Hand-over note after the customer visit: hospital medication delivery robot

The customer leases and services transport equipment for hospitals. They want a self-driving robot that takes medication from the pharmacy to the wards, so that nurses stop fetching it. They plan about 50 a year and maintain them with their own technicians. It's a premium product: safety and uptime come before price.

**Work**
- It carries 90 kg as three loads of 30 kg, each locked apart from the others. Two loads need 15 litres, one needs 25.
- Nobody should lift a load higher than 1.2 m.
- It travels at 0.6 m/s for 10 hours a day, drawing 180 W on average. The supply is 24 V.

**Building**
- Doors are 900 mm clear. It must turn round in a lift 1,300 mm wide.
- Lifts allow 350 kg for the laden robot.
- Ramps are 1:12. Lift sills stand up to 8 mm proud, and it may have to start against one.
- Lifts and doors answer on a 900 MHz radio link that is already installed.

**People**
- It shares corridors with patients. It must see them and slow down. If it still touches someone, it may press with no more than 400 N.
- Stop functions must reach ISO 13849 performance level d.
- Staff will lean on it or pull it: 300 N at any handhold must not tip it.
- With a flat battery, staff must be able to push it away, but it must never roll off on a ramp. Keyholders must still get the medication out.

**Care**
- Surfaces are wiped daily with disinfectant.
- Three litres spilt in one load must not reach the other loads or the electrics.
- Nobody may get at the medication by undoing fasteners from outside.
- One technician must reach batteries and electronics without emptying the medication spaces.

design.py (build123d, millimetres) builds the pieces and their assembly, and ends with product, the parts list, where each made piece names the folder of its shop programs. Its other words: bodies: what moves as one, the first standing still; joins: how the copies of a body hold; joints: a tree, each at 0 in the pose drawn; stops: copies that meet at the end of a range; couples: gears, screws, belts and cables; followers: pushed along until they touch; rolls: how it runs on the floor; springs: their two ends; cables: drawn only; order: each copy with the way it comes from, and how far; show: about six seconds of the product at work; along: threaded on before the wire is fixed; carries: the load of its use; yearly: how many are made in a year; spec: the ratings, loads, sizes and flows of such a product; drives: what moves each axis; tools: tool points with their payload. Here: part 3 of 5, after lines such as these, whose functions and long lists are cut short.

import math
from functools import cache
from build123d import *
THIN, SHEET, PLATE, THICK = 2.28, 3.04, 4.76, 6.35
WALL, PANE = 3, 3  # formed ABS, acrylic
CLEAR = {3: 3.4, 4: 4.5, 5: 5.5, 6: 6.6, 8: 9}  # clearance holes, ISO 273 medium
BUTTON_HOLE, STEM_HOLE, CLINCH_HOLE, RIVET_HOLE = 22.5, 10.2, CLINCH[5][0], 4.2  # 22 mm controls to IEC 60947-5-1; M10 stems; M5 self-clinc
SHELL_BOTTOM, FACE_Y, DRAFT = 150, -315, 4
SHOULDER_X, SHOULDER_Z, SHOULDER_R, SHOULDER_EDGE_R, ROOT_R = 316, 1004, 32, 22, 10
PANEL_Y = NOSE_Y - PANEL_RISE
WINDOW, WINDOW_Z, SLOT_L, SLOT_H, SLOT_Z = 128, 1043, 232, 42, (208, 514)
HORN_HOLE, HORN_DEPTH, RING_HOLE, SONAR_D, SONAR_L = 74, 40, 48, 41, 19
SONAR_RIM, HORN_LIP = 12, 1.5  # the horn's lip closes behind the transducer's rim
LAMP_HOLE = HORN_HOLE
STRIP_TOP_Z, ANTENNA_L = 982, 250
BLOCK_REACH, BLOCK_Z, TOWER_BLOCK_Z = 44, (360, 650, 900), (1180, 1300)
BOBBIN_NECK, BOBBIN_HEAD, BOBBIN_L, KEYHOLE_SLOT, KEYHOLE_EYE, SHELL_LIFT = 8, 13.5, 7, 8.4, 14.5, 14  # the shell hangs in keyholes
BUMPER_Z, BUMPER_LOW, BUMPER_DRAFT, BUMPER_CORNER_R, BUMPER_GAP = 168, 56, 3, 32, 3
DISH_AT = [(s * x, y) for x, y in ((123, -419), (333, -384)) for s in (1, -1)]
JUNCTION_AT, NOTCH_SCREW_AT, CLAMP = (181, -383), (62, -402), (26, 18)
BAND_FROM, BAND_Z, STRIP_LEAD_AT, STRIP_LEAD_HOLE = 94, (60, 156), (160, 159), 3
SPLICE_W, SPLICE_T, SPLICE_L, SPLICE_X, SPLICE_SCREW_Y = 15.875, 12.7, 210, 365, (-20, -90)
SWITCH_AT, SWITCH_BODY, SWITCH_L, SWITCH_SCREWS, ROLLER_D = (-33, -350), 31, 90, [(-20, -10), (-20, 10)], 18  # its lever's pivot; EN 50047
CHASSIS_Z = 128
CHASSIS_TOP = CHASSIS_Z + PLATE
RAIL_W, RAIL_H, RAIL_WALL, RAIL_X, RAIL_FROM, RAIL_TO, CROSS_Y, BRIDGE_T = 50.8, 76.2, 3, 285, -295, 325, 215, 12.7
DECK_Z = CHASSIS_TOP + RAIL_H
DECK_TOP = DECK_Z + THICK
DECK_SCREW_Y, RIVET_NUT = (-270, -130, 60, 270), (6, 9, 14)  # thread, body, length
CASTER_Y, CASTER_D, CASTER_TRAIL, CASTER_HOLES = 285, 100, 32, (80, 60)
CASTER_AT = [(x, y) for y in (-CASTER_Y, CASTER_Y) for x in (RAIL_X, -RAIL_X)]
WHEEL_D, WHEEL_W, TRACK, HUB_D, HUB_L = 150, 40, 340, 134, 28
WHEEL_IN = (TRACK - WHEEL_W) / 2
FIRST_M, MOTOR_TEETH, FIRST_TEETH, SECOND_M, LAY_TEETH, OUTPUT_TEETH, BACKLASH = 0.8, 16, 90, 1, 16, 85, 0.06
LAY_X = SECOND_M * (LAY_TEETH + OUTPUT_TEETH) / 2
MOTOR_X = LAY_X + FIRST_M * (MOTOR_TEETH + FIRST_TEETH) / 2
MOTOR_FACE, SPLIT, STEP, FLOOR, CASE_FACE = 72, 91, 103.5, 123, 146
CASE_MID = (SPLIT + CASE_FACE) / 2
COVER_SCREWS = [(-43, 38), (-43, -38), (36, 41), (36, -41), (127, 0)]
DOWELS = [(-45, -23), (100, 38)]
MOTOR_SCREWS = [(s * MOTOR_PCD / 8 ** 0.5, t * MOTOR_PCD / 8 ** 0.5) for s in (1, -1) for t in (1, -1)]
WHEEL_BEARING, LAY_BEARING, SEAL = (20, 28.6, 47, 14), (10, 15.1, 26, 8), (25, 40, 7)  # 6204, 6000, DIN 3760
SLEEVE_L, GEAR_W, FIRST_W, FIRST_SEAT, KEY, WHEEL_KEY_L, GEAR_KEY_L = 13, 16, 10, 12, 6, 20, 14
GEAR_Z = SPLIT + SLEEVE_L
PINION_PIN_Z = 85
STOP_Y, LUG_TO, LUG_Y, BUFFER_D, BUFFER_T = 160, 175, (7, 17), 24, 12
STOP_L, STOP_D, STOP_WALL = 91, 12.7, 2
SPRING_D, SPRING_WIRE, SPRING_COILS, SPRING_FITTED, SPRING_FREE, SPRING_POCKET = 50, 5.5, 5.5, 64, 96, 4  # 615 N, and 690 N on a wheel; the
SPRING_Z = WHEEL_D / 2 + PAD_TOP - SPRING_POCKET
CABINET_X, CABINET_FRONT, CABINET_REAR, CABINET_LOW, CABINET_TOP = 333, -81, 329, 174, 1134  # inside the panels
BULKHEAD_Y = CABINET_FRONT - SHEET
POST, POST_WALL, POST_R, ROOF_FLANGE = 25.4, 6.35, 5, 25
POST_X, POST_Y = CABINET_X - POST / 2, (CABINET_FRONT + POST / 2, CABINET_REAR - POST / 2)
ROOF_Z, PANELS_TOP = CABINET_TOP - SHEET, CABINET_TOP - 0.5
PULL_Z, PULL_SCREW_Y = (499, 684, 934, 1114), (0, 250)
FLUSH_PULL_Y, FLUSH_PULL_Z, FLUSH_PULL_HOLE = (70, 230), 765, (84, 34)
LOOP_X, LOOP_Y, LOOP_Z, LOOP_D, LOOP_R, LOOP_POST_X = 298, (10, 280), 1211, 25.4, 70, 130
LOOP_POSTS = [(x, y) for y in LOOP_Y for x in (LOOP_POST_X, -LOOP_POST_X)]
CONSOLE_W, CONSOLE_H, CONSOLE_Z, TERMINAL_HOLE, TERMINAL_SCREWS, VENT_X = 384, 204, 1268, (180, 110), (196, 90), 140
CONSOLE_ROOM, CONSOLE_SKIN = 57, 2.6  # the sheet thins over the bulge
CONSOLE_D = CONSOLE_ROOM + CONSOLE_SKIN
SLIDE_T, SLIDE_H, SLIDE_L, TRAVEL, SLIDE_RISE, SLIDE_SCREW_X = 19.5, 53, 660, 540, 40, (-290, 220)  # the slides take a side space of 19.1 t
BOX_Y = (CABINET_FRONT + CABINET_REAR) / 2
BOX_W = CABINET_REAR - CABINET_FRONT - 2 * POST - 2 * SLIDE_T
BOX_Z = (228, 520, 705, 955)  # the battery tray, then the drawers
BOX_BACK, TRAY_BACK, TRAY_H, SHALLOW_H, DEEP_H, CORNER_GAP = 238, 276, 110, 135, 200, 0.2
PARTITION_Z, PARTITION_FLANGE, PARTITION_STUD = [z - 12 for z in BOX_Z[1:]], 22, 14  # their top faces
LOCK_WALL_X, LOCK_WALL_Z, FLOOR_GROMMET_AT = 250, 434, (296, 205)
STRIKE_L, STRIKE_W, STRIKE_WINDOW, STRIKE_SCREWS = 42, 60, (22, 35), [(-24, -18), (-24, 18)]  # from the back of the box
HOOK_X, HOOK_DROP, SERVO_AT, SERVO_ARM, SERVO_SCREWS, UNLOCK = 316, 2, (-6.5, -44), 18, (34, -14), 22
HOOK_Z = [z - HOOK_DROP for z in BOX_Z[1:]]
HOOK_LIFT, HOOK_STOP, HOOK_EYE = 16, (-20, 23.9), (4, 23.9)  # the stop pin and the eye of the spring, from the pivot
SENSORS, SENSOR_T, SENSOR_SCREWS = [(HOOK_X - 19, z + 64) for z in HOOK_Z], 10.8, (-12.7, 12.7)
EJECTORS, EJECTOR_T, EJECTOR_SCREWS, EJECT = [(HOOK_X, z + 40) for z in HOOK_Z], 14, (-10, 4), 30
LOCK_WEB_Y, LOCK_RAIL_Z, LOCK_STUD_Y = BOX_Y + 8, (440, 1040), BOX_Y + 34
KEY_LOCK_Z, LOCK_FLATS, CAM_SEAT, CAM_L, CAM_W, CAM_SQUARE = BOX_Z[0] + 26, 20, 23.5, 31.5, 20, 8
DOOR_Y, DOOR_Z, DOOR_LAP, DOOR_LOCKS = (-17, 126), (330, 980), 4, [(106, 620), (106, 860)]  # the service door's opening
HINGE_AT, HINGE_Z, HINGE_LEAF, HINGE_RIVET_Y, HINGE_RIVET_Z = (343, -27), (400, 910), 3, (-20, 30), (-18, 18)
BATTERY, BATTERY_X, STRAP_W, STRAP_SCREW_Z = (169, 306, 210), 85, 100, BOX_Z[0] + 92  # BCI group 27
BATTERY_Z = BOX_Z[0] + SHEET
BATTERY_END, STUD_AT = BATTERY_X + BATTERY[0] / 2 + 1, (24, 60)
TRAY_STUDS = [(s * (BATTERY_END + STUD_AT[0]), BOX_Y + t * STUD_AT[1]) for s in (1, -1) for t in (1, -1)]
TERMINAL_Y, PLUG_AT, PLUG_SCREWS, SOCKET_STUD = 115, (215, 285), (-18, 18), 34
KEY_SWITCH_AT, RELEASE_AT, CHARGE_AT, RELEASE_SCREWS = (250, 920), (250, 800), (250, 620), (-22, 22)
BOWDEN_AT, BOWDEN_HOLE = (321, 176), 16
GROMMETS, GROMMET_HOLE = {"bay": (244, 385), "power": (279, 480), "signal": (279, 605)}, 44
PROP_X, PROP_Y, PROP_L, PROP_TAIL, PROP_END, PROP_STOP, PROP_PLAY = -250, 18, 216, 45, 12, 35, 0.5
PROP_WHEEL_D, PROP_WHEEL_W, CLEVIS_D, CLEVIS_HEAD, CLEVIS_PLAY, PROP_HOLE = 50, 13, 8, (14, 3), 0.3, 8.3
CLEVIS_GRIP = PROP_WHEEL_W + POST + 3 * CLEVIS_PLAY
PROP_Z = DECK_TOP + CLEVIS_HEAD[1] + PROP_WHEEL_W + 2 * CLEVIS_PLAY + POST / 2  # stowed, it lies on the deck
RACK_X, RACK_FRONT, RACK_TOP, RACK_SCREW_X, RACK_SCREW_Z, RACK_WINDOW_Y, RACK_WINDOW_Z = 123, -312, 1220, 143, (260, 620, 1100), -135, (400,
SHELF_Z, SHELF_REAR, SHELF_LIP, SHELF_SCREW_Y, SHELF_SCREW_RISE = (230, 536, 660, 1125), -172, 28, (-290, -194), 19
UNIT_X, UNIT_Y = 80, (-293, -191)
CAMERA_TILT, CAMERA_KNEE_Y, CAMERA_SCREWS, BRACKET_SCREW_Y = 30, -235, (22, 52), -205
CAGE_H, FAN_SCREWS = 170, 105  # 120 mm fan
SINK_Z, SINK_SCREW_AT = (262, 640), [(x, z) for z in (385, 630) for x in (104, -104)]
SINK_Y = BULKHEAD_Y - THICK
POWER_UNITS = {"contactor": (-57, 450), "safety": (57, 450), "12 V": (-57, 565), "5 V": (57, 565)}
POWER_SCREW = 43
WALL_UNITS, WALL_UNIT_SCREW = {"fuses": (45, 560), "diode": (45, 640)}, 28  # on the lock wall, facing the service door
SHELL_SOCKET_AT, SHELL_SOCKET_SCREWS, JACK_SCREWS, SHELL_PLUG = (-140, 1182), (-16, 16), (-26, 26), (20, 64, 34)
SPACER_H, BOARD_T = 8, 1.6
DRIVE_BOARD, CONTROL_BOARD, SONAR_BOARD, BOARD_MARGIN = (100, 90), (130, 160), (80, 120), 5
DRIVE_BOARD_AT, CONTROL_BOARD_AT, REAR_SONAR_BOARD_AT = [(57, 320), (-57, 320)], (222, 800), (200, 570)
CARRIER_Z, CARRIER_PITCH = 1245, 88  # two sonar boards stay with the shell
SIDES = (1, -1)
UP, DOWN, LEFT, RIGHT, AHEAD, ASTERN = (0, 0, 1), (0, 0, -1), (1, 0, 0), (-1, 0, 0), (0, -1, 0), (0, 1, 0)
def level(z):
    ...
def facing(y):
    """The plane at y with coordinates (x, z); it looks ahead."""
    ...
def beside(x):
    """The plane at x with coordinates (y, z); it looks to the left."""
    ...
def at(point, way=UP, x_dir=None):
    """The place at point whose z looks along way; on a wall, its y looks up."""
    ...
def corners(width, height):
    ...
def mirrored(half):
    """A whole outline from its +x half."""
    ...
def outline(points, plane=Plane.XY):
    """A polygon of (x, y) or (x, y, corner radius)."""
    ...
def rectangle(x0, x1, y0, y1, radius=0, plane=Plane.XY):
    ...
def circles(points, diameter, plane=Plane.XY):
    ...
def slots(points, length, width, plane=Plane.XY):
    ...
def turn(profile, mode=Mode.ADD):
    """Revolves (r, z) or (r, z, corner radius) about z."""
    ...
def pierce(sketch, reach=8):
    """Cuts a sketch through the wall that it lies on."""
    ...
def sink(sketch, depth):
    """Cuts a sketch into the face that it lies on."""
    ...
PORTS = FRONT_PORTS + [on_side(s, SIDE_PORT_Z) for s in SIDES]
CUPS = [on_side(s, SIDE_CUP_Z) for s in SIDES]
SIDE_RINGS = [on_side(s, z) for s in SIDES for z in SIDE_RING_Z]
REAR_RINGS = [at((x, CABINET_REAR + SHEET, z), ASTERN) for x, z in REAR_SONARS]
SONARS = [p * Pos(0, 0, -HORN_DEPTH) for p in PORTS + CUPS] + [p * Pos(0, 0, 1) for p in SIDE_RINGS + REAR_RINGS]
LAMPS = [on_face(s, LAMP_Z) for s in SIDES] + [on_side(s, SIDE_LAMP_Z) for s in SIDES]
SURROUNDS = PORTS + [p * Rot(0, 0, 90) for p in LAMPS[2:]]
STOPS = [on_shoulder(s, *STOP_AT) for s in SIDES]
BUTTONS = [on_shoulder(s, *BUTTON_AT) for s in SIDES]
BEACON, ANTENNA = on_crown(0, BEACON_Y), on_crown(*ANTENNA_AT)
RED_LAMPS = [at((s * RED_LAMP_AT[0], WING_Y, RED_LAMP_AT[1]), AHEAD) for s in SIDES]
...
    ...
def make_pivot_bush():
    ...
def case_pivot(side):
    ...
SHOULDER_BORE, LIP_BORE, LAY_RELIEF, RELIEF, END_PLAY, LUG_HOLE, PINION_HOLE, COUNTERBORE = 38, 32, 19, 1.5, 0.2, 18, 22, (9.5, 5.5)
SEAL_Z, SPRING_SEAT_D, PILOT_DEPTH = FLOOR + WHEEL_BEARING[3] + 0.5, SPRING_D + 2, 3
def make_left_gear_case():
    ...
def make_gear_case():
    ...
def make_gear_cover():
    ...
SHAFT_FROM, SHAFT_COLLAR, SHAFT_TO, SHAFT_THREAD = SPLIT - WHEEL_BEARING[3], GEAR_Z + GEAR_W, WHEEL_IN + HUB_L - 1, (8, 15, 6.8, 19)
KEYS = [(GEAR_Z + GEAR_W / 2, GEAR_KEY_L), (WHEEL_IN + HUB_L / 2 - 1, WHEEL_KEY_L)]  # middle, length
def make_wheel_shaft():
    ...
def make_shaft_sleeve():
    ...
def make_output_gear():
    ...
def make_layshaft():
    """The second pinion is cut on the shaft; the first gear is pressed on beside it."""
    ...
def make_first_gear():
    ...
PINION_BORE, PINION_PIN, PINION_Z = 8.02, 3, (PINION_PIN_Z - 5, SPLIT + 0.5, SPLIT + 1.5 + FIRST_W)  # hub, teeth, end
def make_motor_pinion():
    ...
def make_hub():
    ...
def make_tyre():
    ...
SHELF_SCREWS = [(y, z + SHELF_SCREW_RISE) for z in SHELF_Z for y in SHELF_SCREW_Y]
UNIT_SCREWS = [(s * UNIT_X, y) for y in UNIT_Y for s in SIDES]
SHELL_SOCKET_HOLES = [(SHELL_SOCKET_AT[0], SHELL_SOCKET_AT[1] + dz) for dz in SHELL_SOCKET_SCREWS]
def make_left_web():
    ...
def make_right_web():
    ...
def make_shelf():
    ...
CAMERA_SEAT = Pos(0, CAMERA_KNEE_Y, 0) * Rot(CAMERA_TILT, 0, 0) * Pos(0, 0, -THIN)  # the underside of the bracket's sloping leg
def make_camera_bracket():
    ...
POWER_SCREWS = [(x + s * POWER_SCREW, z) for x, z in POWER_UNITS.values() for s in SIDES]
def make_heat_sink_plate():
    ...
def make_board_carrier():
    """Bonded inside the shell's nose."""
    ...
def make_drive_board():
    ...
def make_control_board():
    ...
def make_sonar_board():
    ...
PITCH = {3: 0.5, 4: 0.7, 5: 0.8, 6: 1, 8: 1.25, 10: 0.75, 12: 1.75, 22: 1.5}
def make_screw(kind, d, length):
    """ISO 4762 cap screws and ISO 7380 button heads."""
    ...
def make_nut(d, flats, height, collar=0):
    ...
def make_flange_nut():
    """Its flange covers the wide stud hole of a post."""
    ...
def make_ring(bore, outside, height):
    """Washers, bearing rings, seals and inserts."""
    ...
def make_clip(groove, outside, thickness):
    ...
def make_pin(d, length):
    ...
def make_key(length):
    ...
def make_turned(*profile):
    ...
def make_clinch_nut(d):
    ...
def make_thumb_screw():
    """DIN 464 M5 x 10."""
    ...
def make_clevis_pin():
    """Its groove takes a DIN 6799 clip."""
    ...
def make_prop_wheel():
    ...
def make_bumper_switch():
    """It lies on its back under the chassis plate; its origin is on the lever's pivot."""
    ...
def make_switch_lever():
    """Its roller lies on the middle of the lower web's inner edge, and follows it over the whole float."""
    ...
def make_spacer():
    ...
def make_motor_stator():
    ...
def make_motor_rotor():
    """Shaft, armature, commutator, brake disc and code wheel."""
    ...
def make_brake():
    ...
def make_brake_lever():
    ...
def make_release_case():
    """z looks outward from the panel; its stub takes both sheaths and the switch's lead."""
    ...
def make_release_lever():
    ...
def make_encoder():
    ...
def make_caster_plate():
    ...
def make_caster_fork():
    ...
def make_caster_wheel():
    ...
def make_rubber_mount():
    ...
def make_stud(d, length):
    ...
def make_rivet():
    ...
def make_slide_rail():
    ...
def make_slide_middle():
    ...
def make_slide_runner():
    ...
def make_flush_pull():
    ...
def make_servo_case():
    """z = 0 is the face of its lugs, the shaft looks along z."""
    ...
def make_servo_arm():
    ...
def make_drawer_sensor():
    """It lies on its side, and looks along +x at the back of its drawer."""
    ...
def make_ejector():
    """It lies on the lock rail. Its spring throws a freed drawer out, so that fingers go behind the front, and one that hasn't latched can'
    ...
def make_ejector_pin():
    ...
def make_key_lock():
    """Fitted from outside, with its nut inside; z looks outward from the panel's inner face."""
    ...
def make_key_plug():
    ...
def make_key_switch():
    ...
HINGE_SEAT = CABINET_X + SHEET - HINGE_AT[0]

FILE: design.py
def make_hinge_leaf():
    """The fixed leaf with the pin, on the pin's axis; its bar stops the door square to the panel."""
    door = HINGE_SEAT + SHEET + HINGE_LEAF
    with BuildPart() as leaf:
        extrude(rectangle(HINGE_SEAT, HINGE_SEAT + HINGE_LEAF, HINGE_RIVET_Y[0] - 8, -4), 30, both=True)
        extrude(rectangle(5.2, 8, -4, -door), 30, both=True)
        for z in (-30, 15.05):
            extrude(circles([(0, 0)], 10, level(z)), 14.95)
            extrude(rectangle(HINGE_SEAT, 8, -5, -door, plane=level(z)), 14.95)
        extrude(circles([(0, 0)], 5), 30, both=True)
        pierce(circles([(HINGE_RIVET_Y[0], z) for z in HINGE_RIVET_Z], RIVET_HOLE, Plane.YZ))
    return leaf.part


def make_hinge_flap():
    seat = HINGE_SEAT + SHEET
    with BuildPart() as flap:
        extrude(rectangle(seat, seat + HINGE_LEAF, 9, HINGE_RIVET_Y[1] + 8), 30, both=True)
        extrude(rectangle(seat, seat + HINGE_LEAF, 0, 10), 15, both=True)
        extrude(circles([(0, 0)], 10), 15, both=True)
        pierce(circles([(0, 0)], 5.06), 15)
        pierce(circles([(HINGE_RIVET_Y[1], z) for z in HINGE_RIVET_Z], RIVET_HOLE, Plane.YZ))
    return flap.part


def make_battery_socket():
    with BuildPart() as socket:
        add(make_unit(50, 24, CABINET_X - TRAY_BACK - 24.2))
        extrude(rectangle(-SOCKET_STUD - 7, SOCKET_STUD + 7, -12, 12, 3), SHEET)
        pierce(circles(mirrored([(SOCKET_STUD, 0)]), CLEAR[5]))
    return socket.part


def make_shell_socket():
    """z = 0 is its mating face; its +x side lies on the web."""
    w, l, h = SHELL_PLUG
    with BuildPart() as socket:
        extrude(rectangle(-w / 2, w / 2, -l / 2, l / 2, 2), -h)
        sink(circles([(0, y) for y in JACK_SCREWS], 3), 9)
        sink(circles([(y, -h / 2) for y in SHELL_SOCKET_SCREWS], 4, beside(w / 2)), 9)
        sink(outline(mirrored([(4, -20, 1), (6, 20, 1)])), 6)
    return socket.part


def make_shell_plug():
    w, l, h = SHELL_PLUG
    with BuildPart() as plug:
        extrude(rectangle(-w / 2, w / 2, -l / 2, l / 2, 2), h)
        extrude(outline(mirrored([(3.9, -19.9, 1), (5.9, 19.9, 1)])), -5.5)
        pierce(circles([(0, y) for y in JACK_SCREWS], CLEAR[3]), h)
    return plug.part


def make_battery():
    w, l, h = BATTERY
    with BuildPart() as battery:
        extrude(rectangle(-w / 2, w / 2, -l / 2, l / 2, 6), h)
        extrude(circles([(0, s * TERMINAL_Y) for s in SIDES], 20, level(h)), 4)
        sink(circles([(0, s * TERMINAL_Y) for s in SIDES], 8, level(h + 4)), 16)
    return battery.part


def make_main_fuse():
    with BuildPart() as fuse:
        extrude(rectangle(-11, 52, -11, 11, 4), 3)
        extrude(rectangle(26, 50, -11, 11, 2, level(3)), 18)
        pierce(circles([(0, 0)], 8.4))
    return fuse.part


def make_unit(width, length, height, tapped=(), depth=9):
    """A cased unit on z = 0, with M4 holes in its underside."""
    with BuildPart() as unit:
        extrude(rectangle(-width / 2, width / 2, -length / 2, length / 2, 3), height)
        if tapped:
            sink(circles(tapped, 4), -depth)
    return unit.part


def make_junction_box():
    return make_turned((0, -20), (14, -20, 3), (14, 0), (3, 0), (3, -12), (0, -12))


def make_power_unit(length, height, fins=0):
    """Contactor, safety relay or converter, on a flange with two holes."""
    with BuildPart() as unit:
        extrude(rectangle(-POWER_SCREW - 7, POWER_SCREW + 7, -length / 2, length / 2, 4), 2.5)
        extrude(rectangle(8 - POWER_SCREW, POWER_SCREW - 8, -length / 2, length / 2, 4), height)
        for k in range(fins):
            x = 11 * (k - (fins - 1) / 2)
            sink(rectangle(x - 2.5, x + 2.5, -length / 2 + 5, length / 2 - 5, plane=level(height)), 6)
        pierce(circles(mirrored([(POWER_SCREW, 0)]), CLEAR[4]))
    return unit.part


def make_fuse_block():
    with BuildPart() as block:
        add(make_unit(80, 60, 30, mirrored([(WALL_UNIT_SCREW, 0)])))
        for x in range(-30, 31, 12):
            for s in SIDES:
                extrude(rectangle(x - 2.5, x + 2.5, *sorted((s * 4, s * 23)), 1, level(30)), 6)
    return block.part


UNIT_MID = sum(UNIT_Y) / 2
UNIT_HOLES = [(x, y - UNIT_MID) for x, y in UNIT_SCREWS]


def make_card_cage():
    with BuildPart() as cage:
        add(make_unit(210, 126, CAGE_H, UNIT_HOLES))
        extrude(rectangle(-101, 101, 14, CAGE_H - 14, plane=facing(-63)), -118, mode=Mode.SUBTRACT)
        for x in range(-80, 81, 20):
            extrude(rectangle(x - 0.8, x + 0.8, -58, 58, plane=level(10)), CAGE_H - 20)
        sink(circles([(0, 0)], 112, level(CAGE_H)), 14)
        sink(rectangle(-62, 62, -45, 20), -14)
        sink(circles(corners(FAN_SCREWS, FAN_SCREWS)[::3], 4, level(CAGE_H)), 9)
    return cage.part


def make_fan():
    with BuildPart() as fan:
        extrude(rectangle(-60, 60, -60, 60, 6), 25)
        pierce(circles([(0, 0)], 114), 25)
        extrude(circles([(0, 0)], 42), 23)
        for angle in (30, 90, 150):
            extrude(Rot(0, 0, angle) * rectangle(-58, 58, -2, 2), 3)
        pierce(circles(corners(FAN_SCREWS, FAN_SCREWS), CLEAR[4]), 25)
    return fan.part


def make_fan_guard():
    with BuildPart() as guard:
        for radius in range(12, 58, 9):
            turn([(radius - 1, 0), (radius + 1, 0), (radius + 1, 2), (radius - 1, 2)])
        for angle in (45, 135):
            extrude(Rot(0, 0, angle) * rectangle(-72, 72, -1, 1), 2)
        extrude(circles(corners(FAN_SCREWS, FAN_SCREWS), 9), 2)
        pierce(circles(corners(FAN_SCREWS, FAN_SCREWS), CLEAR[4]))
    return guard.part


def make_strobe():
    """It hangs under its shelf; a cylinder lens spreads the flash into a level sheet."""
    with BuildPart() as strobe:
        add(make_unit(216, 64, 44, mirrored([(UNIT_X, 0)])))
        extrude(slots([(0, 22)], 200, 22, facing(32)), -6)
    return strobe.part


def make_camera():
    with BuildPart() as camera:
        add(make_unit(44, 58, 44, [(0, 37 - d) for d in CAMERA_SCREWS]))
        extrude(circles([(0, 22)], 34, facing(29)), -38)
    return camera.part


def make_terminal():
    """Display and keypad; z = 0 lies on the console."""
    w, h = TERMINAL_HOLE
    with BuildPart() as terminal:
        extrude(rectangle(-w / 2 - 16, w / 2 + 16, -h / 2 - 8, h / 2 + 8, 8), 9)
        extrude(rectangle(1 - w / 2, w / 2 - 1, 1 - h / 2, h / 2 - 1, 5), -30)
        sink(rectangle(-88, 14, -40, 40, 2, level(9)), 1.5)
        for x in (36, 58, 80):
            for y in (-33, -11, 11, 33):
                extrude(rectangle(x - 8, x + 8, y - 8, y + 8, 2, level(9)), 2)
        sink(circles(corners(*TERMINAL_SCREWS), 4), -8)
    return terminal.part


def make_speaker():
    with BuildPart() as speaker:
        extrude(rectangle(-12, 12, -48, 48, 6), 6)
        turn([(0, 0), (32, 0), (32, 6), (18, 18), (18, 30), (0, 30)])
        turn([(0, 0), (29, 0), (10, 12), (0, 10)], Mode.SUBTRACT)
        pierce(circles([(0, y) for _, y in SPEAKER_SCREWS], 4))
    return speaker.part


def make_corner_strip():
    """A touch edge round the shoulder's corner; x looks outward from the centre of that corner."""
    with BuildPart() as strip:
        r = SHOULDER_EDGE_R
        extrude(outline([(r - 6, -12), (r + 11, -12, 4), (r + 11, -2.5, 2), (r + 8.5, 0), (r + 11, 2.5, 2), (r + 11, 12, 4), (r - 6, 12)], level(SHELL_BOTTOM)), STRIP_TOP_Z - SHELL_BOTTOM)
        extrude(circles([(0, 0)], 2 * r), STRIP_TOP_Z, mode=Mode.SUBTRACT)
    return strip.part


def make_round_lamp():
    return make_turned((0, 5.5), (14, 5.3), (15.5, 4), (17, 4.8), (24, 4.3, 20), (32, 2), (32, -22, 6), (0, -22))


def make_red_lamp():
    with BuildPart() as lamp:
        extrude(rectangle(-19, 19, -10, 10, 3), 4)
        fillet(lamp.faces().sort_by(Axis.Z)[-1].edges(), 2)
        extrude(circles([(0, 0)], 10), -20)
    return lamp.part


def barrel(length):
    """The M22 x 1.5 barrel and the body behind a panel."""
    return [(11, 0), (11, -16), (9.5, -16), (9.5, -length), (0, -length)]


def make_grommet(hole, bore, lip, rise, wall=SHEET):
    r = hole / 2
    return make_turned((bore / 2, rise), (lip / 2, rise, rise * 0.6), (lip / 2, 0), (r, 0), (r, -wall), (r + 1.5, -wall), (r - 1, -wall - 6), (bore / 2, -wall - 6))


def make_deck_grommet():
    with BuildPart() as grommet:
        for z, height, lip in ((0, 2, 3), (-THICK, THICK, 0), (-THICK - 2, 2, 1.2)):
            extrude(slots([(0, 0)], *(size + 2 * lip for size in DECK_SLOT), level(z)), height)
        pierce(slots([(0, 0)], *(size - 6 for size in DECK_SLOT)), 12)
    return grommet.part


def make_antenna():
    with BuildPart() as antenna:
        turn([(0, -16), (5, -16), (5, 0), (7.5, 0), (7.5, 12), (0, 12)])
        with Locations(Pos(0, 0, 8) * Rot(0, 5, 0)):
            Cone(6, 3, ANTENNA_L, align=(Align.CENTER, Align.CENTER, Align.MIN))
    return antenna.part


# ---------------------------------------------------------------- Where the pieces stand
FLIP = Rot(180, 0, 0)

WHEELS = [unit * Rot(0, 0, 180) for unit in UNITS]
LAYSHAFTS = [unit * Pos(LAY_X, 0, 0) for unit in UNITS]
MOTORS = [unit * Pos(MOTOR_X, 0, 0) for unit in UNITS]
ROTORS = [motor * Rot(0, 0, 180 / MOTOR_TEETH) for motor in MOTORS]
PIVOTS = [unit * Pos(*case_pivot(s), 0) for unit, s in zip(UNITS, SIDES)]
SPRINGS, STOP_POSTS = mirrored([(CASE_MID, 0)]), mirrored([(CASE_MID, STOP_Y)])
WHEEL_BEARINGS = [unit * Pos(0, 0, z) for unit in UNITS for z in (FLOOR, SHAFT_FROM)]
LAY_BEARINGS = [shaft * Pos(0, 0, z) for shaft in LAYSHAFTS for z in (FLOOR, SPLIT - LAY_BEARING[3])]
SLIDES = [at((0, y, z), way, LEFT) for z in SLIDE_Z for y, way in ((CABINET_FRONT + POST, ASTERN), (CABINET_REAR - POST, AHEAD))]
STRIKES = [(TRAY_BACK if k == 0 else BOX_BACK, BOX_Y, z) for k, z in enumerate(BOX_Z)]
STRAP_SEATS = [at((0, BOX_Y + s * BOX_W / 2, STRAP_SCREW_Z), (0, s, 0)) for s in SIDES]
SENSOR_SEATS = [at((x, LOCK_WEB_Y + SHEET, z), ASTERN) for x, z in SENSORS]
HOOKS = [at((HOOK_X, LOCK_WEB_Y, z), AHEAD) for z in HOOK_Z]
HOOK_STOPS = [p * Pos(*HOOK_STOP) for p in HOOKS]
HOOK_SPRINGS = [p * at((2.5, 0, HOOK_MIDDLE), LEFT) for p in HOOK_STOPS]
EJECTOR_SEATS = [at((x, LOCK_WEB_Y, z), AHEAD) for x, z in EJECTORS]
SERVO_SEATS = [at((x, LOCK_WEB_Y, z), AHEAD) for x, z in SERVOS]
KEY_LOCKS = [at((CABINET_X, BOX_Y, KEY_LOCK_Z), LEFT), *[at((CABINET_X + SHEET, *p), LEFT) for p in DOOR_LOCKS]]  # battery tray, service door
CAMS = [p * Pos(0, 0, -CAM_SEAT) * Rot(0, 0, 90 * (k > 0)) for k, p in enumerate(KEY_LOCKS)]
HINGES = [Pos(*HINGE_AT, z) for z in HINGE_Z]
BANDS = [half * Pos(0, 0, sum(BAND_Z) / 2) * Rot(0, 90 - 90 * s, 0) for half in HALVES for s in SIDES]
SWITCHES = [half * Pos(*SWITCH_AT, CHASSIS_Z) for half in HALVES]
PROP = Pos(PROP_X, PROP_Y, PROP_Z)
PROP_LUGS = [PROP * at((x, 0, 0), LEFT) for x in (POST / 2 + PROP_PLAY, -POST / 2 - PROP_PLAY - THICK)]
PROP_AXLE = PROP * Pos(0, PROP_L, POST / 2 + CLEVIS_PLAY - CLEVIS_GRIP)
CLEVIS_PINS = [*[PROP_LUGS[0] * Pos(*p, THICK) * FLIP for p in ((0, 0), PROP_STOP_AT)], PROP_AXLE]
RELEASE = at((CABINET_X + SHEET, *RELEASE_AT), LEFT)
SHELL_SOCKET = at((RACK_X - SHELL_PLUG[0] / 2, SHELL_SOCKET_AT[0] + SHELL_PLUG[2] / 2, SHELL_SOCKET_AT[1]), ASTERN, LEFT)
CARRIER = at((0, PANEL_Y + WALL, CARRIER_Z), ASTERN)
SIDE_CONTROLS = [at((CABINET_X + SHEET, *p), LEFT) for p in (KEY_SWITCH_AT, CHARGE_AT)]
BATTERY_TOP = BATTERY_Z + BATTERY[2] + 4
POLES = [(s * BATTERY_X, BOX_Y + t * TERMINAL_Y) for s in SIDES for t in SIDES]
BLOCKS = [Pos(s * x, BULKHEAD_Y, z) * Rot(0, 90 - 90 * s, 0) for x, heights in ((BLOCK_X, BLOCK_Z), (TOWER_BLOCK_X, TOWER_BLOCK_Z)) for s in SIDES for z in heights]
BOARDS = [  # place of the underside, size
    *[(at((x, SINK_Y - SPACER_H, z), AHEAD), DRIVE_BOARD) for x, z in DRIVE_BOARD_AT],
    (at((CONTROL_BOARD_AT[0], BULKHEAD_Y - SPACER_H, CONTROL_BOARD_AT[1]), AHEAD), CONTROL_BOARD),
    *[(CARRIER * Pos(-s * CARRIER_PITCH / 2, 0, THICK + SPACER_H), SONAR_BOARD) for s in SIDES],
    (at((REAR_SONAR_BOARD_AT[0], BULKHEAD_Y - SPACER_H, REAR_SONAR_BOARD_AT[1]), AHEAD), SONAR_BOARD),
]
BOARD_SCREWS = [place * Pos(*p) for place, size in BOARDS for p in board_holes(size)]
POWER = {name: at((x, SINK_Y, z), AHEAD) for name, (x, z) in POWER_UNITS.items()} | {name: at((LOCK_WALL_X + THIN, y, z), LEFT) for name, (y, z) in WALL_UNITS.items()}
CAGE_Z, CAMERA = SHELF_Z[2] + SHEET, Pos(0, 0, SHELF_Z[3]) * CAMERA_SEAT
CONSOLE_INSIDE = CONSOLE * Pos(0, 0, CONSOLE_ROOM) * FLIP
BUTTON_NUTS = [*[p * Pos(0, 0, -WALL) for p in STOPS + BUTTONS], BEACON * Pos(0, 0, -WALL - 0.1), *[p * Pos(0, 0, -SHEET) for p in SIDE_CONTROLS], *KEY_LOCKS]


def copies_of(piece, places):
    return [place * piece for place in places]


def cap(d, length, places):
    return copies_of(make_screw("cap", d, length), places)


def button(d, length, places):
    return copies_of(make_screw("button", d, length), places)


def lock_nuts(d, places):
    return copies_of(make_nut(d, *{4: (7, 3.2, 1.8), 5: (8, 4.7, 1.5), 6: (10, 5.2, 1.8), 8: (13, 6.8, 2.4)}[d]), places)


def plain_nuts(places):
    return copies_of(make_nut(5, 8, 4.7), places)


def on_level(points, z, way=UP):
    return [at((x, y, z), way) for x, y in points]


def on_wall(points, y, way):
    return [at((x, y, z), way) for x, z in points]


def on_flank(points, x, way):
    return [at((x, y, z), way) for y, z in points]


if __name__ == "__main__":
    dark_ring, horn = make_sonar_ring(), make_sonar_horn()
    assembly = Compound(children=[
        Location() * make_chassis_plate(),  # Chassis plate-1
        *copies_of(make_side_rail(), [Pos(s * RAIL_X, 0, CHASSIS_TOP) for s in SIDES]),  # Side rail
        *copies_of(make_cross_rail(), [Pos(0, s * CROSS_Y, CHASSIS_TOP) * Rot(0, 0, 90) for s in SIDES]),  # Cross rail
        Pos(0, 0, DECK_Z) * make_spring_bridge(),  # Spring bridge-1
        *copies_of(make_spring_adjuster(), on_level(SPRINGS, SPRING_Z + SPRING_FITTED)),  # Spring adjuster
        *copies_of(make_nut(12, 18, 6), on_level(SPRINGS, DECK_Z)),  # Adjuster nut
        *copies_of(make_spring(), on_level(SPRINGS, SPRING_Z)),  # Spring
        *copies_of(make_stop_sleeve(), on_level(STOP_POSTS, CHASSIS_Z - STOP_L)),  # Stop sleeve
        *copies_of(make_buffer(), on_level(STOP_POSTS, CHASSIS_Z - BUFFER_T) + on_level(STOP_POSTS, CHASSIS_Z - STOP_L)),  # Buffer
        *copies_of(make_ring(8.4, 24, 2), on_level(STOP_POSTS, CHASSIS_Z - STOP_L, DOWN)),  # Stop washer
        *cap(8, 110, on_level(STOP_POSTS, CHASSIS_Z - STOP_L - 2, DOWN)),  # Stop screw
        *lock_nuts(8, on_level(STOP_POSTS, CHASSIS_TOP)),  # Stop nut
        *copies_of(make_pivot_bracket(), BRACKETS),  # Pivot bracket
        *cap(6, 12, on_level(BRACKET_HOLES, CHASSIS_TOP)),  # Bracket screw, thread lock
        *copies_of(make_pivot_pin(), [p * Pos(0, 0, CASE_MID) for p in PIVOTS]),  # Pivot pin
        *copies_of(make_clip(12, 23, 1.3), [p * Pos(0, 0, CASE_MID + t * (PIN_CLIP + 0.75) - 0.65) * Rot(0, 0, 90 - 90 * s) for p, s in zip(PIVOTS, SIDES) for t in SIDES]),  # Pivot clip
        *copies_of(make_pivot_bush(), [p * end for p in PIVOTS for end in (Pos(0, 0, CASE_FACE), Pos(0, 0, SPLIT) * FLIP)]),  # Pivot bush
        UNITS[0] * make_left_gear_case(),  # Left gear case-1
        UNITS[1] * make_gear_case(),  # Gear case-1
        *copies_of(make_gear_cover(), UNITS),  # Gear cover
        *copies_of(make_pin(5, 16), [unit * Pos(*p, SPLIT - 7) for unit in UNITS for p in DOWELS]),  # Case dowel
        *cap(5, 25, [unit * Pos(*p, MOTOR_FACE + COUNTERBORE[1]) * FLIP for unit in UNITS for p in COVER_SCREWS]),  # Cover screw, thread lock
        *copies_of(make_ring(*WHEEL_BEARING[1:]), WHEEL_BEARINGS),  # Wheel bearing outer ring
        *copies_of(make_ring(*WHEEL_BEARING[:2], WHEEL_BEARING[3]), WHEEL_BEARINGS),  # Wheel bearing inner ring
        *copies_of(make_ring(*LAY_BEARING[1:]), LAY_BEARINGS),  # Layshaft bearing outer ring
        *copies_of(make_ring(*LAY_BEARING[:2], LAY_BEARING[3]), LAY_BEARINGS),  # Layshaft bearing inner ring
        *copies_of(make_ring(*SEAL), [unit * Pos(0, 0, SEAL_Z) for unit in UNITS]),  # Shaft seal
        *copies_of(make_wheel_shaft(), WHEELS),  # Wheel shaft
        *copies_of(make_shaft_sleeve(), [w * Pos(0, 0, z) for w in WHEELS for z in (WHEEL_IN - SLEEVE_L, SPLIT)]),  # Shaft sleeve
        *copies_of(make_key(GEAR_KEY_L), [w * Pos(0, 0, KEYS[0][0]) for w in WHEELS]),  # Gear key
        *copies_of(make_key(WHEEL_KEY_L), [w * Pos(0, 0, KEYS[1][0]) for w in WHEELS]),  # Wheel key
        *copies_of(make_output_gear(), [w * Pos(0, 0, GEAR_Z) for w in WHEELS]),  # Output gear
        *copies_of(make_layshaft(), [shaft * Rot(0, 0, 180) for shaft in LAYSHAFTS]),  # Layshaft
        *copies_of(make_first_gear(), [shaft * Pos(0, 0, SPLIT + 1) for shaft in LAYSHAFTS]),  # First gear
        *copies_of(make_motor_pinion(), ROTORS),  # Motor pinion
        *copies_of(make_tube(PINION_PIN, 1.8, 12), [r * at((-6, 0, PINION_PIN_Z), LEFT) for r in ROTORS]),  # Pinion pin
        *copies_of(make_motor_stator(), MOTORS),  # Motor stator
        *copies_of(make_motor_rotor(), ROTORS),  # Motor rotor
        *copies_of(make_brake(), MOTORS),  # Motor brake
        *copies_of(make_brake_lever(), MOTORS),  # Brake lever
        *copies_of(make_encoder(), MOTORS),  # Motor encoder
        *cap(5, 20, [m * Pos(*p, MOTOR_FACE - 8) * FLIP for m in MOTORS for p in MOTOR_SCREWS]),  # Motor screw, thread lock
        *copies_of(make_hub(), [w * Pos(0, 0, WHEEL_IN) for w in WHEELS]),  # Hub
        *copies_of(make_tyre(), [w * Pos(0, 0, WHEEL_IN) for w in WHEELS]),  # Tyre
        *copies_of(make_ring(8.4, 30, 3), [w * Pos(0, 0, WHEEL_IN + HUB_L) for w in WHEELS]),  # Wheel washer
        *cap(8, 16, [w * Pos(0, 0, WHEEL_IN + HUB_L + 3) for w in WHEELS]),  # Wheel screw, thread lock
        *copies_of(make_caster_plate(), on_level(CASTER_AT, 0)),  # Caster plate
        *copies_of(make_caster_fork(), on_level(CASTER_AT, 0)),  # Caster fork
        *copies_of(make_caster_wheel(), [at((x, y + CASTER_TRAIL, CASTER_D / 2), LEFT) for x, y in CASTER_AT]),  # Caster wheel
        *cap(8, 20, on_level(CASTER_SCREWS, CHASSIS_Z - 4, DOWN)),  # Caster screw
        *lock_nuts(8, on_level(CASTER_SCREWS, CHASSIS_TOP)),  # Caster nut
        *copies_of(make_rubber_mount(), on_level(MOUNTS, CHASSIS_Z, DOWN)),  # Rubber mount
        *lock_nuts(6, on_level(MOUNTS, CHASSIS_TOP)),  # Mount nut
        *button(6, 10, on_level(MOUNTS, LOWER_WEB_Z - SHEET, DOWN)),  # Mount screw, thread lock
        *copies_of(make_bumper_switch(), SWITCHES),  # Bumper switch
        *copies_of(make_switch_lever(), SWITCHES),  # Bumper switch lever
        *cap(4, 45, on_level(SWITCH_HOLES, CHASSIS_Z - SWITCH_BODY, DOWN)),  # Switch screw
        *lock_nuts(4, on_level(SWITCH_HOLES, CHASSIS_TOP)),  # Switch nut
        *copies_of(make_bumper_band(), BANDS),  # Bumper band
        *copies_of(make_top_web(), [half * Pos(0, 0, TOP_WEB_Z) for half in HALVES]),  # Top web
        *copies_of(make_lower_web(), [half * Pos(0, 0, LOWER_WEB_Z) for half in HALVES]),  # Lower web
        *copies_of(make_clinch_nut(6), on_level(both_ways(DISH_AT + SPLICE_SCREWS), TOP_WEB_Z - SHEET, DOWN)),  # Web clinch nut
        *copies_of(make_bumper_splice(), [Pos(s * SPLICE_X, 0, TOP_WEB_Z) for s in SIDES]),  # Bumper splice
        *copies_of(make_bumper(), HALVES),  # Bumper
        *button(6, 12, on_level(both_ways(DISH_AT), DISH_Z)),  # Bumper screw
        *button(6, 25, on_level(both_ways(SPLICE_SCREWS), BUMPER_Z)),  # Splice screw
        *copies_of(make_bumper_strip(1), HALVES),  # Bumper strip
        *copies_of(make_bumper_strip(-1), HALVES),  # Bumper strip mirrored
        *copies_of(make_bumper_plate(), HALVES),  # Bumper plate
        *copies_of(make_plate_clamp(), on_level(both_ways(mirrored([NOTCH_SCREW_AT])), BUMPER_Z + THIN)),  # Plate clamp
        *button(4, 20, on_level(both_ways(mirrored([NOTCH_SCREW_AT])), BUMPER_Z + THIN + THICK)),  # Bumper plate screw
        *lock_nuts(4, on_level(both_ways(mirrored([NOTCH_SCREW_AT])), BUMPER_Z - WALL, DOWN)),  # Bumper plate nut
        *copies_of(make_junction_box(), on_level(both_ways(mirrored([JUNCTION_AT])), BUMPER_Z - WALL)),  # Junction box
        *button(6, 12, on_level(both_ways(mirrored([JUNCTION_AT])), BUMPER_Z)),  # Junction screw
        *copies_of(make_ring(*RIVET_NUT), on_level(DECK_SCREWS, DECK_Z, DOWN)),  # Rivet nut
        Location() * make_deck(),  # Deck-1
        *copies_of(make_deck_grommet(), on_level(mirrored([DECK_CABLES]), DECK_TOP)),  # Deck grommet
        *copies_of(make_grommet(BOWDEN_HOLE, 12, 20, 2, PLATE), on_level([BOWDEN_AT], CHASSIS_TOP)),  # Chassis grommet
        *button(6, 16, on_level(DECK_SCREWS, DECK_TOP)),  # Deck screw, thread lock
        *copies_of(make_post(), on_level(POST_AT, DECK_Z)),  # Post
        Location() * make_roof(),  # Roof-1
        *copies_of(make_partition(), [Pos(0, 0, z) for z in PARTITION_Z]),  # Partition
        Location() * make_lock_wall(),  # Lock wall-1
        Pos(*FLOOR_GROMMET_AT, LOCK_WALL_Z + THIN) * make_grommet(GROMMET_HOLE, 36, 52, 2, THIN),  # Floor grommet-1
        Location() * make_bulkhead(),  # Bulkhead-1
        *copies_of(make_clinch_nut(5), on_wall(RACK_SCREWS, CABINET_FRONT, ASTERN)),  # Bulkhead clinch nut
        *copies_of(make_grommet(GROMMET_HOLE, 36, 52, 2), on_wall(GROMMETS.values(), BULKHEAD_Y, AHEAD)),  # Cable grommet
        Location() * make_side_panel(),  # Side panel-1
        *copies_of(make_stud(5, 35), on_flank(SIDE_STUDS, CABINET_X + SHEET, RIGHT) + on_wall(REAR_STUDS, CABINET_REAR + SHEET, AHEAD) + on_wall(FRONT_STUDS, BULKHEAD_Y, ASTERN)),  # Panel stud
        *copies_of(make_flange_nut(), on_flank(SIDE_STUDS, NOTCH_AT[0], RIGHT) + on_wall(REAR_STUDS, NOTCH_AT[2], AHEAD) + on_wall(FRONT_STUDS, NOTCH_AT[1], ASTERN)),  # Post nut, thread lock
        *copies_of(make_stud(5, 12), on_flank(SHORT_STUDS, CABINET_X + SHEET, RIGHT) + on_wall(FLANGE_STUDS, CABINET_REAR + SHEET, AHEAD)),  # Short stud
        *plain_nuts(on_flank(SHORT_STUDS, CABINET_X - SHEET, RIGHT) + on_wall(FLANGE_STUDS[:3], CABINET_REAR - THIN, AHEAD) + on_wall(FLANGE_STUDS[3:], CABINET_REAR - SHEET, AHEAD)),  # Short stud nut, thread lock
        Location() * make_service_door(),  # Service door-1
        *copies_of(make_hinge_leaf(), HINGES),  # Hinge leaf
        *copies_of(make_hinge_flap(), HINGES),  # Hinge flap
        *copies_of(make_rivet(), on_flank(PANEL_RIVETS, CABINET_X + 6.02, LEFT) + on_flank(DOOR_RIVETS, CABINET_X + SHEET + 6.02, LEFT)),  # Hinge rivet
        RELEASE * make_release_case(),  # Brake release-1
        RELEASE * make_release_lever(),  # Brake release lever-1
        *button(4, 10, [RELEASE * Pos(0, y, -SHEET) * FLIP for y in RELEASE_SCREWS]),  # Release screw
        Location() * make_rear_panel(),  # Rear panel-1
        Pos(0, 0, CABINET_TOP) * make_cabinet_top(),  # Cabinet top-1
        Pos(0, 0, LOOP_Z) * make_loop_rail(),  # Loop rail-1
        *copies_of(make_loop_post(), on_level(LOOP_POSTS, CABINET_TOP)),  # Loop post
        *button(6, 16, on_level(LOOP_POSTS, ROOF_Z, DOWN)),  # Loop screw, thread lock
        *copies_of(make_slide_rail(), SLIDES),  # Slide rail
        *copies_of(make_slide_middle(), SLIDES),  # Slide middle
        *copies_of(make_slide_runner(), SLIDES),  # Slide runner
        *button(5, 10, [slide * Pos(s * POST_X, 0, 2) for slide in SLIDES for s in SIDES]),  # Slide screw, thread lock
        *button(5, 8, [slide * Pos(x, 0, SLIDE_T + (SHEET if k < 2 else THIN)) for k, slide in enumerate(SLIDES) for x in SLIDE_SCREW_X]),  # Runner screw, thread lock
        Pos(0, 0, BOX_Z[0]) * make_battery_tray(),  # Battery tray-1
        *copies_of(make_shallow_drawer(), [Pos(0, 0, z) for z in BOX_Z[1::2]]),  # Shallow drawer
        Pos(0, 0, BOX_Z[2]) * make_deep_drawer(),  # Deep drawer-1
        *copies_of(make_drawer_liner(), [Pos(0, 0, z + THIN) for z in BOX_Z[1:]]),  # Drawer liner
        Location() * make_battery_front(),  # Battery front-1
        Location() * make_lower_front(),  # Lower front-1
        Location() * make_middle_front(),  # Middle front-1
        Location() * make_upper_front(),  # Upper front-1
        *copies_of(make_pull(), on_wall([(-CABINET_X - SHEET, z) for z in PULL_Z], 0, ASTERN)),  # Pull
        *button(3, 8, on_flank([(y, z) for z in PULL_Z for y in PULL_SCREW_Y], -CABINET_X, LEFT)),  # Pull screw, thread lock
        *copies_of(make_flush_pull(), on_flank([(y, FLUSH_PULL_Z) for y in FLUSH_PULL_Y], -CABINET_X - SHEET, RIGHT)),  # Flush pull
        *copies_of(make_strike(), [Pos(*p) for p in STRIKES]),  # Strike
        *button(4, 8, [Pos(x + dx, y + dy, z + (THIN if k else SHEET)) for k, (x, y, z) in enumerate(STRIKES) for dx, dy in STRIKE_SCREWS]),  # Strike screw, thread lock
        Location() * make_lock_rail(),  # Lock rail-1
        *copies_of(make_hook_pin(), HOOKS),  # Hook pin
        *copies_of(make_hook_stop(), HOOK_STOPS),  # Hook stop
        *lock_nuts(5, [p * Pos(0, 0, -SHEET) * FLIP for p in HOOKS + HOOK_STOPS]),  # Hook nut
        *copies_of(make_hook(), [p * Pos(0, 0, HOOK_PIN_COLLAR + 0.1) for p in HOOKS]),  # Hook
        *copies_of(make_hook_spring(), HOOK_SPRINGS),  # Hook spring
        *copies_of(make_clip(4, 9, 0.7), [p * Pos(0, 0, HOOK_PIN_CLIP + 0.05) * Rot(0, 0, -90) for p in HOOKS]),  # Hook clip
        *copies_of(make_servo_case(), SERVO_SEATS),  # Lock servo
        *copies_of(make_servo_arm(), SERVO_SEATS),  # Lock servo arm
        *button(3, 6, [p * Pos(0, y, 2.5) for p in SERVO_SEATS for y in SERVO_SCREWS]),  # Servo screw
        *copies_of(make_drawer_sensor(), SENSOR_SEATS),  # Drawer sensor
        *cap(3, 14, [p * Pos(0, y, SENSOR_T) for p in SENSOR_SEATS for y in SENSOR_SCREWS]),  # Sensor screw
        *copies_of(make_ejector(), EJECTOR_SEATS),  # Ejector
        *copies_of(make_ejector_pin(), EJECTOR_SEATS),  # Ejector pin
        *cap(3, 18, [p * Pos(x, 0, EJECTOR_T) for p in EJECTOR_SEATS for x in EJECTOR_SCREWS]),  # Ejector screw
        KEY_LOCKS[0] * make_key_lock(),  # Key lock-1
        KEY_LOCKS[0] * make_key_plug(),  # Key lock plug-1
        *copies_of(make_key_lock(), KEY_LOCKS[1:]),  # Door lock
        *copies_of(make_key_plug(), KEY_LOCKS[1:]),  # Door lock plug
        *copies_of(make_key_lock_cam(), CAMS),  # Key lock cam
        *copies_of(make_ring(5.3, 15, 1.2), [p * Pos(0, 0, -PLATE) * FLIP for p in CAMS]),  # Cam washer
        *button(5, 10, [p * Pos(0, 0, -PLATE - 1.2) * FLIP for p in CAMS]),  # Cam screw, thread lock
        *copies_of(make_battery(), on_level([(s * BATTERY_X, BOX_Y) for s in SIDES], BATTERY_Z)),  # Battery
        Pos(0, BOX_Y, BATTERY_Z) * make_battery_strap(),  # Battery strap-1
        *copies_of(make_prop_lug(), PROP_LUGS),  # Prop lug
        PROP * make_prop_leg(),  # Prop leg-1
        PROP_AXLE * Pos(0, 0, CLEVIS_PLAY) * make_prop_wheel(),  # Prop wheel-1
        *copies_of(make_clevis_pin(), CLEVIS_PINS),  # Prop pin
        *copies_of(make_clip(6, 12, 0.7), [p * Pos(0, 0, CLEVIS_GRIP + 0.025) * Rot(0, 0, 90) for p in CLEVIS_PINS]),  # Prop clip
        *copies_of(make_stud(6, 16), on_level(TRAY_STUDS, BOX_Z[0])),  # Tray stud
        *copies_of(make_battery_stop(), [Pos(0, BOX_Y, BATTERY_Z) * half * Pos(BATTERY_END, 0, 0) for half in HALVES]),  # Battery stop
        *lock_nuts(6, on_level(TRAY_STUDS, BATTERY_Z + THIN)),  # Stud nut
        *copies_of(make_clinch_nut(5), [p * Pos(0, 0, -SHEET) * FLIP for p in STRAP_SEATS]),  # Tray clinch nut
        *button(5, 8, [p * Pos(0, 0, THIN + 0.1) for p in STRAP_SEATS]),  # Strap screw
        Pos(*POLES[0], BATTERY_TOP) * make_main_fuse(),  # Main fuse-1
        *cap(8, 12, on_level(POLES[:1], BATTERY_TOP + 3) + on_level(POLES[1:], BATTERY_TOP)),  # Terminal screw
        at((TRAY_BACK, *PLUG_AT), LEFT) * make_unit(50, 24, 24, [(x, 0) for x in PLUG_SCREWS]),  # Battery plug-1

        *button(4, 10, on_flank(TRAY_PLUG_SCREWS, TRAY_BACK - SHEET, RIGHT)),  # Plug screw
        at((CABINET_X, *PLUG_AT), RIGHT) * make_battery_socket(),  # Battery socket-1
        SIDE_CONTROLS[0] * make_key_switch(),  # Key switch-1
        SIDE_CONTROLS[1] * make_turned((0, -8), (8, -8), (8, 3), (14.5, 3, 1), (14.5, 0), *barrel(36)),  # Charge socket-1
        Location() * make_heat_sink_plate(),  # Heat sink plate-1
        *button(5, 10, on_wall(SINK_SCREW_AT, CABINET_FRONT, ASTERN)),  # Heat sink screw
        POWER["contactor"] * make_power_unit(50, 56),  # Contactor-1
        POWER["safety"] * make_power_unit(64, 60),  # Safety relay-1
        POWER["fuses"] * make_fuse_block(),  # Fuse block-1
        POWER["diode"] * make_unit(80, 40, 22, mirrored([(WALL_UNIT_SCREW, 0)])),  # Charge diode-1
        *button(4, 10, on_flank(WALL_UNIT_SCREWS, LOCK_WALL_X, RIGHT)),  # Fuse block screw
        POWER["12 V"] * make_power_unit(76, 32, 5),  # Converter 12 V-1
        POWER["5 V"] * make_power_unit(76, 32, 5),  # Converter 5 V-1
        *button(4, 8, on_wall(POWER_SCREWS, SINK_Y - 2.5, AHEAD)),  # Power screw
        *copies_of(make_drive_board(), [place for place, _ in BOARDS[:2]]),  # Drive board
        BOARDS[2][0] * make_control_board(),  # Control board-1
        *copies_of(make_sonar_board(), [place for place, _ in BOARDS[3:]]),  # Sonar board
        CARRIER * make_board_carrier(),  # Board carrier-1
        *copies_of(make_spacer(), [p * Pos(0, 0, -SPACER_H) for p in BOARD_SCREWS]),  # Board spacer
        *button(3, 6, [p * Pos(0, 0, BOARD_T) for p in BOARD_SCREWS]),  # Board screw
        Location() * make_left_web(),  # Left web-1
        Location() * make_right_web(),  # Right web-1
        *button(5, 8, on_wall(RACK_SCREWS, BULKHEAD_Y - SHEET, AHEAD)),  # Web screw
        SHELL_SOCKET * make_shell_socket(),  # Shell socket-1
        *button(4, 10, on_flank(SHELL_SOCKET_HOLES, RACK_X + SHEET, LEFT)),  # Socket screw
        SHELL_SOCKET * make_shell_plug(),  # Shell plug-1
        *cap(3, 40, [SHELL_SOCKET * Pos(0, y, SHELL_PLUG[2]) for y in JACK_SCREWS]),  # Jack screw
        *copies_of(make_shelf(), [Pos(0, 0, z) for z in SHELF_Z]),  # Shelf
        *button(3, 6, [p for s in SIDES for p in on_flank(SHELF_SCREWS, s * (RACK_X + SHEET), (s, 0, 0))]),  # Shelf screw
        *copies_of(make_strobe(), [at((0, UNIT_Y[0], z), DOWN) for z in SHELF_Z[:2]]),  # Strobe
        *button(4, 10, [p for z in SHELF_Z[:2] for p in on_level(UNIT_SCREWS[:2], z + SHEET)]),  # Strobe screw
        Pos(0, UNIT_MID, CAGE_Z) * make_card_cage(),  # Card cage-1
        Pos(0, UNIT_MID, SHELF_Z[3] + SHEET) * make_unit(190, 126, 36, UNIT_HOLES),  # Radio-1
        *button(4, 10, [p for z in SHELF_Z[2:] for p in on_level(UNIT_SCREWS, z, DOWN)]),  # Unit screw
        Pos(0, UNIT_MID, CAGE_Z + CAGE_H) * make_fan(),  # Fan-1
        Pos(0, UNIT_MID, CAGE_Z + CAGE_H + 25) * make_fan_guard(),  # Finger guard-1
        *cap(4, 35, [Pos(x, UNIT_MID + y, CAGE_Z + CAGE_H + 27) for x, y in corners(FAN_SCREWS, FAN_SCREWS)[::3]]),  # Fan screw
        Pos(0, 0, SHELF_Z[3]) * make_camera_bracket(),  # Camera bracket-1
        *button(3, 5, on_level(mirrored([(15, BRACKET_SCREW_Y)]), SHELF_Z[3] - THIN, DOWN)),  # Camera bracket screw, thread lock
        CAMERA * Pos(0, -sum(CAMERA_SCREWS) / 2, 0) * FLIP * make_camera(),  # Camera-1
        *button(4, 10, [CAMERA * Pos(0, -d, THIN) for d in CAMERA_SCREWS]),  # Camera screw
        Location() * make_front_shell(),  # Front shell-1
        Location() * make_shell_gasket(),  # Shell gasket-1
        *copies_of(make_shell_block(), BLOCKS),  # Shell block
        *copies_of(make_turned((2.5, 0), (3, 0), (3, -8), (2.5, -8)), [p * at((0, 0, 0), ASTERN) for p in BLOCKS]),  # Block insert
        *copies_of(make_shell_bobbin(), on_wall(BOBBINS, BULKHEAD_Y, ASTERN)),  # Shell bobbin
        *button(5, 14, on_wall(BOBBINS, BULKHEAD_Y + BOBBIN_L, ASTERN)),  # Bobbin screw, thread lock
        *copies_of(make_thumb_screw(), on_wall(THUMB_SCREWS, CABINET_FRONT, ASTERN)),  # Shell screw
        *copies_of(make_port_surround(), SURROUNDS),  # Port surround
        *copies_of(horn, PORTS),  # Sonar horn
        *copies_of(horn, CUPS),  # Side horn
        *copies_of(dark_ring, SIDE_RINGS + REAR_RINGS),  # Sonar ring
        *copies_of(make_turned((0, -1), (18, -1), (18, 0), (SONAR_D / 2, 0), (SONAR_D / 2, -SONAR_RIM), (17, -SONAR_RIM), (17, -SONAR_L), (0, -SONAR_L)), SONARS),  # Sonar
        at((0, PANEL_Y + WALL, WINDOW_Z), ASTERN) * make_window(),  # Window-1
        *copies_of(make_slot_window(), on_wall([(0, z) for z in SLOT_Z], PANEL_Y + WALL, ASTERN)),  # Slot window
        *copies_of(make_grommet(LAMP_HOLE, 63.6, 90, 6), LAMPS),  # Lamp grommet
        *copies_of(make_round_lamp(), LAMPS[:2]),  # Turn lamp
        *copies_of(make_round_lamp(), LAMPS[2:]),  # Side lamp
        BEACON * make_turned((0, 21), (29, 19, 14), (31, 0), *barrel(24)),  # Beacon-1
        *copies_of(make_red_lamp(), RED_LAMPS),  # Red lamp
        ANTENNA * make_antenna(),  # Antenna-1
        *copies_of(make_nut(10, 16, 5), [p * Pos(0, 0, -WALL) * FLIP for p in RED_LAMPS] + [ANTENNA * Pos(0, 0, -WALL - 0.03) * FLIP]),  # Stem nut
        *copies_of(make_turned((0, 5), (14, 5), (15, 4), (15, 0), *barrel(45)), STOPS),  # Stop button
        *copies_of(make_turned((0, 38), (17, 36.5, 30), (29, 31, 3), (29, 26, 1.5), (16, 23, 3), (16, 8), (10, 8), (10, 5), (0, 5)), STOPS),  # Stop button head
        *copies_of(make_turned((0, 3), (19, 3), (20, 4.5), (29, 4.5, 3), (29, 0), *barrel(36)), BUTTONS),  # Shoulder button
        *copies_of(make_nut(22, 27, 4), [p * FLIP for p in BUTTON_NUTS]),  # Panel nut
        *copies_of(make_corner_strip(), [Pos(s * CORNER_X, CORNER_Y, 0) * Rot(0, 0, s * (45 - DRAFT / 2) - 90) for s in SIDES]),  # Corner strip
        CONSOLE * make_console(),  # Console-1
        *button(5, 10, [CONSOLE * Pos(*p, WALL) for p in CONSOLE_SCREWS]),  # Console screw
        CONSOLE * Pos(0, 0, CONSOLE_D) * make_terminal(),  # Keypad and display-1
        *button(4, 10, [CONSOLE_INSIDE * Pos(*p) for p in corners(*TERMINAL_SCREWS)]),  # Keypad screw
        CONSOLE_INSIDE * Pos(VENT_X, 0, 0) * make_speaker(),  # Speaker-1
        *copies_of(make_ring(4.3, 9, 0.5), [CONSOLE * Pos(*p, CONSOLE_D) for p in SPEAKER_SCREWS]),  # Speaker spring washer
        *button(4, 8, [CONSOLE * Pos(*p, CONSOLE_D + 0.5) for p in SPEAKER_SCREWS]),  # Speaker screw
    ])


# ---------------------------------------------------------------- Pieces
def made(name, material, finish, **more):
    return {name: {"folder": name.lower().replace(" ", "_"), "material": material, "finish": finish, **more}}


def bought(names, what, finish=None, material=None, grams=None, **more):
    given = {"bought": what, "finish": finish, "material": material, "grams": grams, **more}
    return {name: {key: value for key, value in given.items() if value is not None} for name in names.split("; ")}


def thread(male, d, start, end):
    return {"male": male, "d": d, "pitch": PITCH[d], "from": list(start), "to": list(end)}


def tapped(d, points, start, end):
    return [thread(False, d, (*p, start), (*p, end)) for p in points]


GREY, GREY_PAINT, BLACK, BLACK_PAINT, RUBBER, STEEL, ALLOY = "#8f8c85 plastic", "#8a867d paint", "#1b1c1d plastic", "#1b1c1d paint", "black rubber", "zinc steel", "aluminium"
S235, SHEET_ALLOY, SHAFT_STEEL, GEAR_STEEL = "mild steel S235", "aluminium 5052-H32", "alloy steel 42CrMo4", "case-hardening steel 16MnCr5"
MOTOR = "brushed DC servo motor 24 V 200 W 0.64 N m 3000 rpm, suppressed, with 1 N m spring-applied brake, its hand release lever, and 500-line encoder"
CASTER = "swivel castor 100 mm, 150 kg, plate holes 80 x 60"
SLIDE = "three-member ball-bearing drawer slide 53 x 19.1 x 660 mm, 120 kg a pair"
SERVO = "metal-geared servo 5 V 1.9 N m with potentiometer and arm"
STOP_BUTTON = "latching emergency stop button 22 mm, two opening contacts 24 V 2 A"
CAM_LOCK, TRAY_LOCK = "key cam lock 22 mm, quarter turn, 8 mm square", "key cam lock 22 mm, quarter turn, 8 mm square, with signal contact"
HINGE = "surface hinge 60 mm with riveted pin and 90 degree stop"
EJECTOR = "damped spring ejector, 30 mm stroke, 15 to 25 N"
RELEASE_LEVER = "hold-to-release brake lever with return spring, two Bowden cables and an opening contact"
LIMIT_SWITCH = "roller-lever safety limit switch EN 50047, two opening contacts 24 V 3 A, set to open after 4 mm"
SHELL_CONNECTOR = "rectangular connector 37 poles 5 A, keyed, plug and socket"
PLUG_THREAD = tapped(5, [(0, 0)], 0.3 - CAM_SEAT - PLATE, 10.3 - CAM_SEAT - PLATE)
BARREL = [thread(True, 22, (0, 0, 0), (0, 0, -16))]
STEM = [thread(True, 10, (0, 0, 0), (0, 0, -16))]

pieces = {
    **made("Chassis plate", S235, BLACK_PAINT), **made("Side rail", S235, BLACK_PAINT), **made("Cross rail", S235, BLACK_PAINT),
    **made("Spring bridge", S235, BLACK_PAINT, threads=tapped(12, mirrored([(CASE_MID, 0)]), 0, -BRIDGE_T)),
    **made("Spring adjuster", "free-cutting steel 11SMnPb30", STEEL, threads=[thread(True, 12, (0, 0, ADJUSTER_NECK), (0, 0, ADJUSTER_L))]),
    **made("Spring", "spring steel", "blackened steel"), **made("Stop sleeve", S235, STEEL), **made("Buffer", "rubber NR", RUBBER),
    **made("Pivot bracket", S235, STEEL), **made("Pivot pin", SHAFT_STEEL, "steel"), **made("Pivot bush", "phosphor bronze", "bronze"),
    **made("Gear case", "aluminium 6061-T6", ALLOY), **made("Gear cover", "aluminium 6061-T6", ALLOY),
    **made("Wheel shaft", SHAFT_STEEL, "steel"), **made("Shaft sleeve", SHAFT_STEEL, "steel"), **made("Output gear", GEAR_STEEL, "steel"),
    **made("Layshaft", GEAR_STEEL, "steel"), **made("First gear", GEAR_STEEL, "steel"), **made("Motor pinion", GEAR_STEEL, "steel"),
    **made("Hub", "aluminium 6061-T6", ALLOY), **made("Tyre", "rubber NR", "dark grey rubber"),
    **made("Bumper", "ABS", "#232526 plastic"), **made("Bumper plate", S235, "#262626 paint"),
    **made("Deck", SHEET_ALLOY, ALLOY), **made("Post", "aluminium 6063-T6", ALLOY), **made("Roof", SHEET_ALLOY, ALLOY),
    **made("Bulkhead", SHEET_ALLOY, GREY_PAINT), **made("Side panel", SHEET_ALLOY, GREY_PAINT), **made("Rear panel", SHEET_ALLOY, GREY_PAINT),
    **made("Cabinet top", "ABS", GREY), **made("Loop rail", S235, BLACK_PAINT), **made("Loop post", S235, BLACK_PAINT),
    **made("Battery tray", SHEET_ALLOY, GREY_PAINT), **made("Shallow drawer", SHEET_ALLOY, GREY_PAINT), **made("Deep drawer", SHEET_ALLOY, GREY_PAINT),
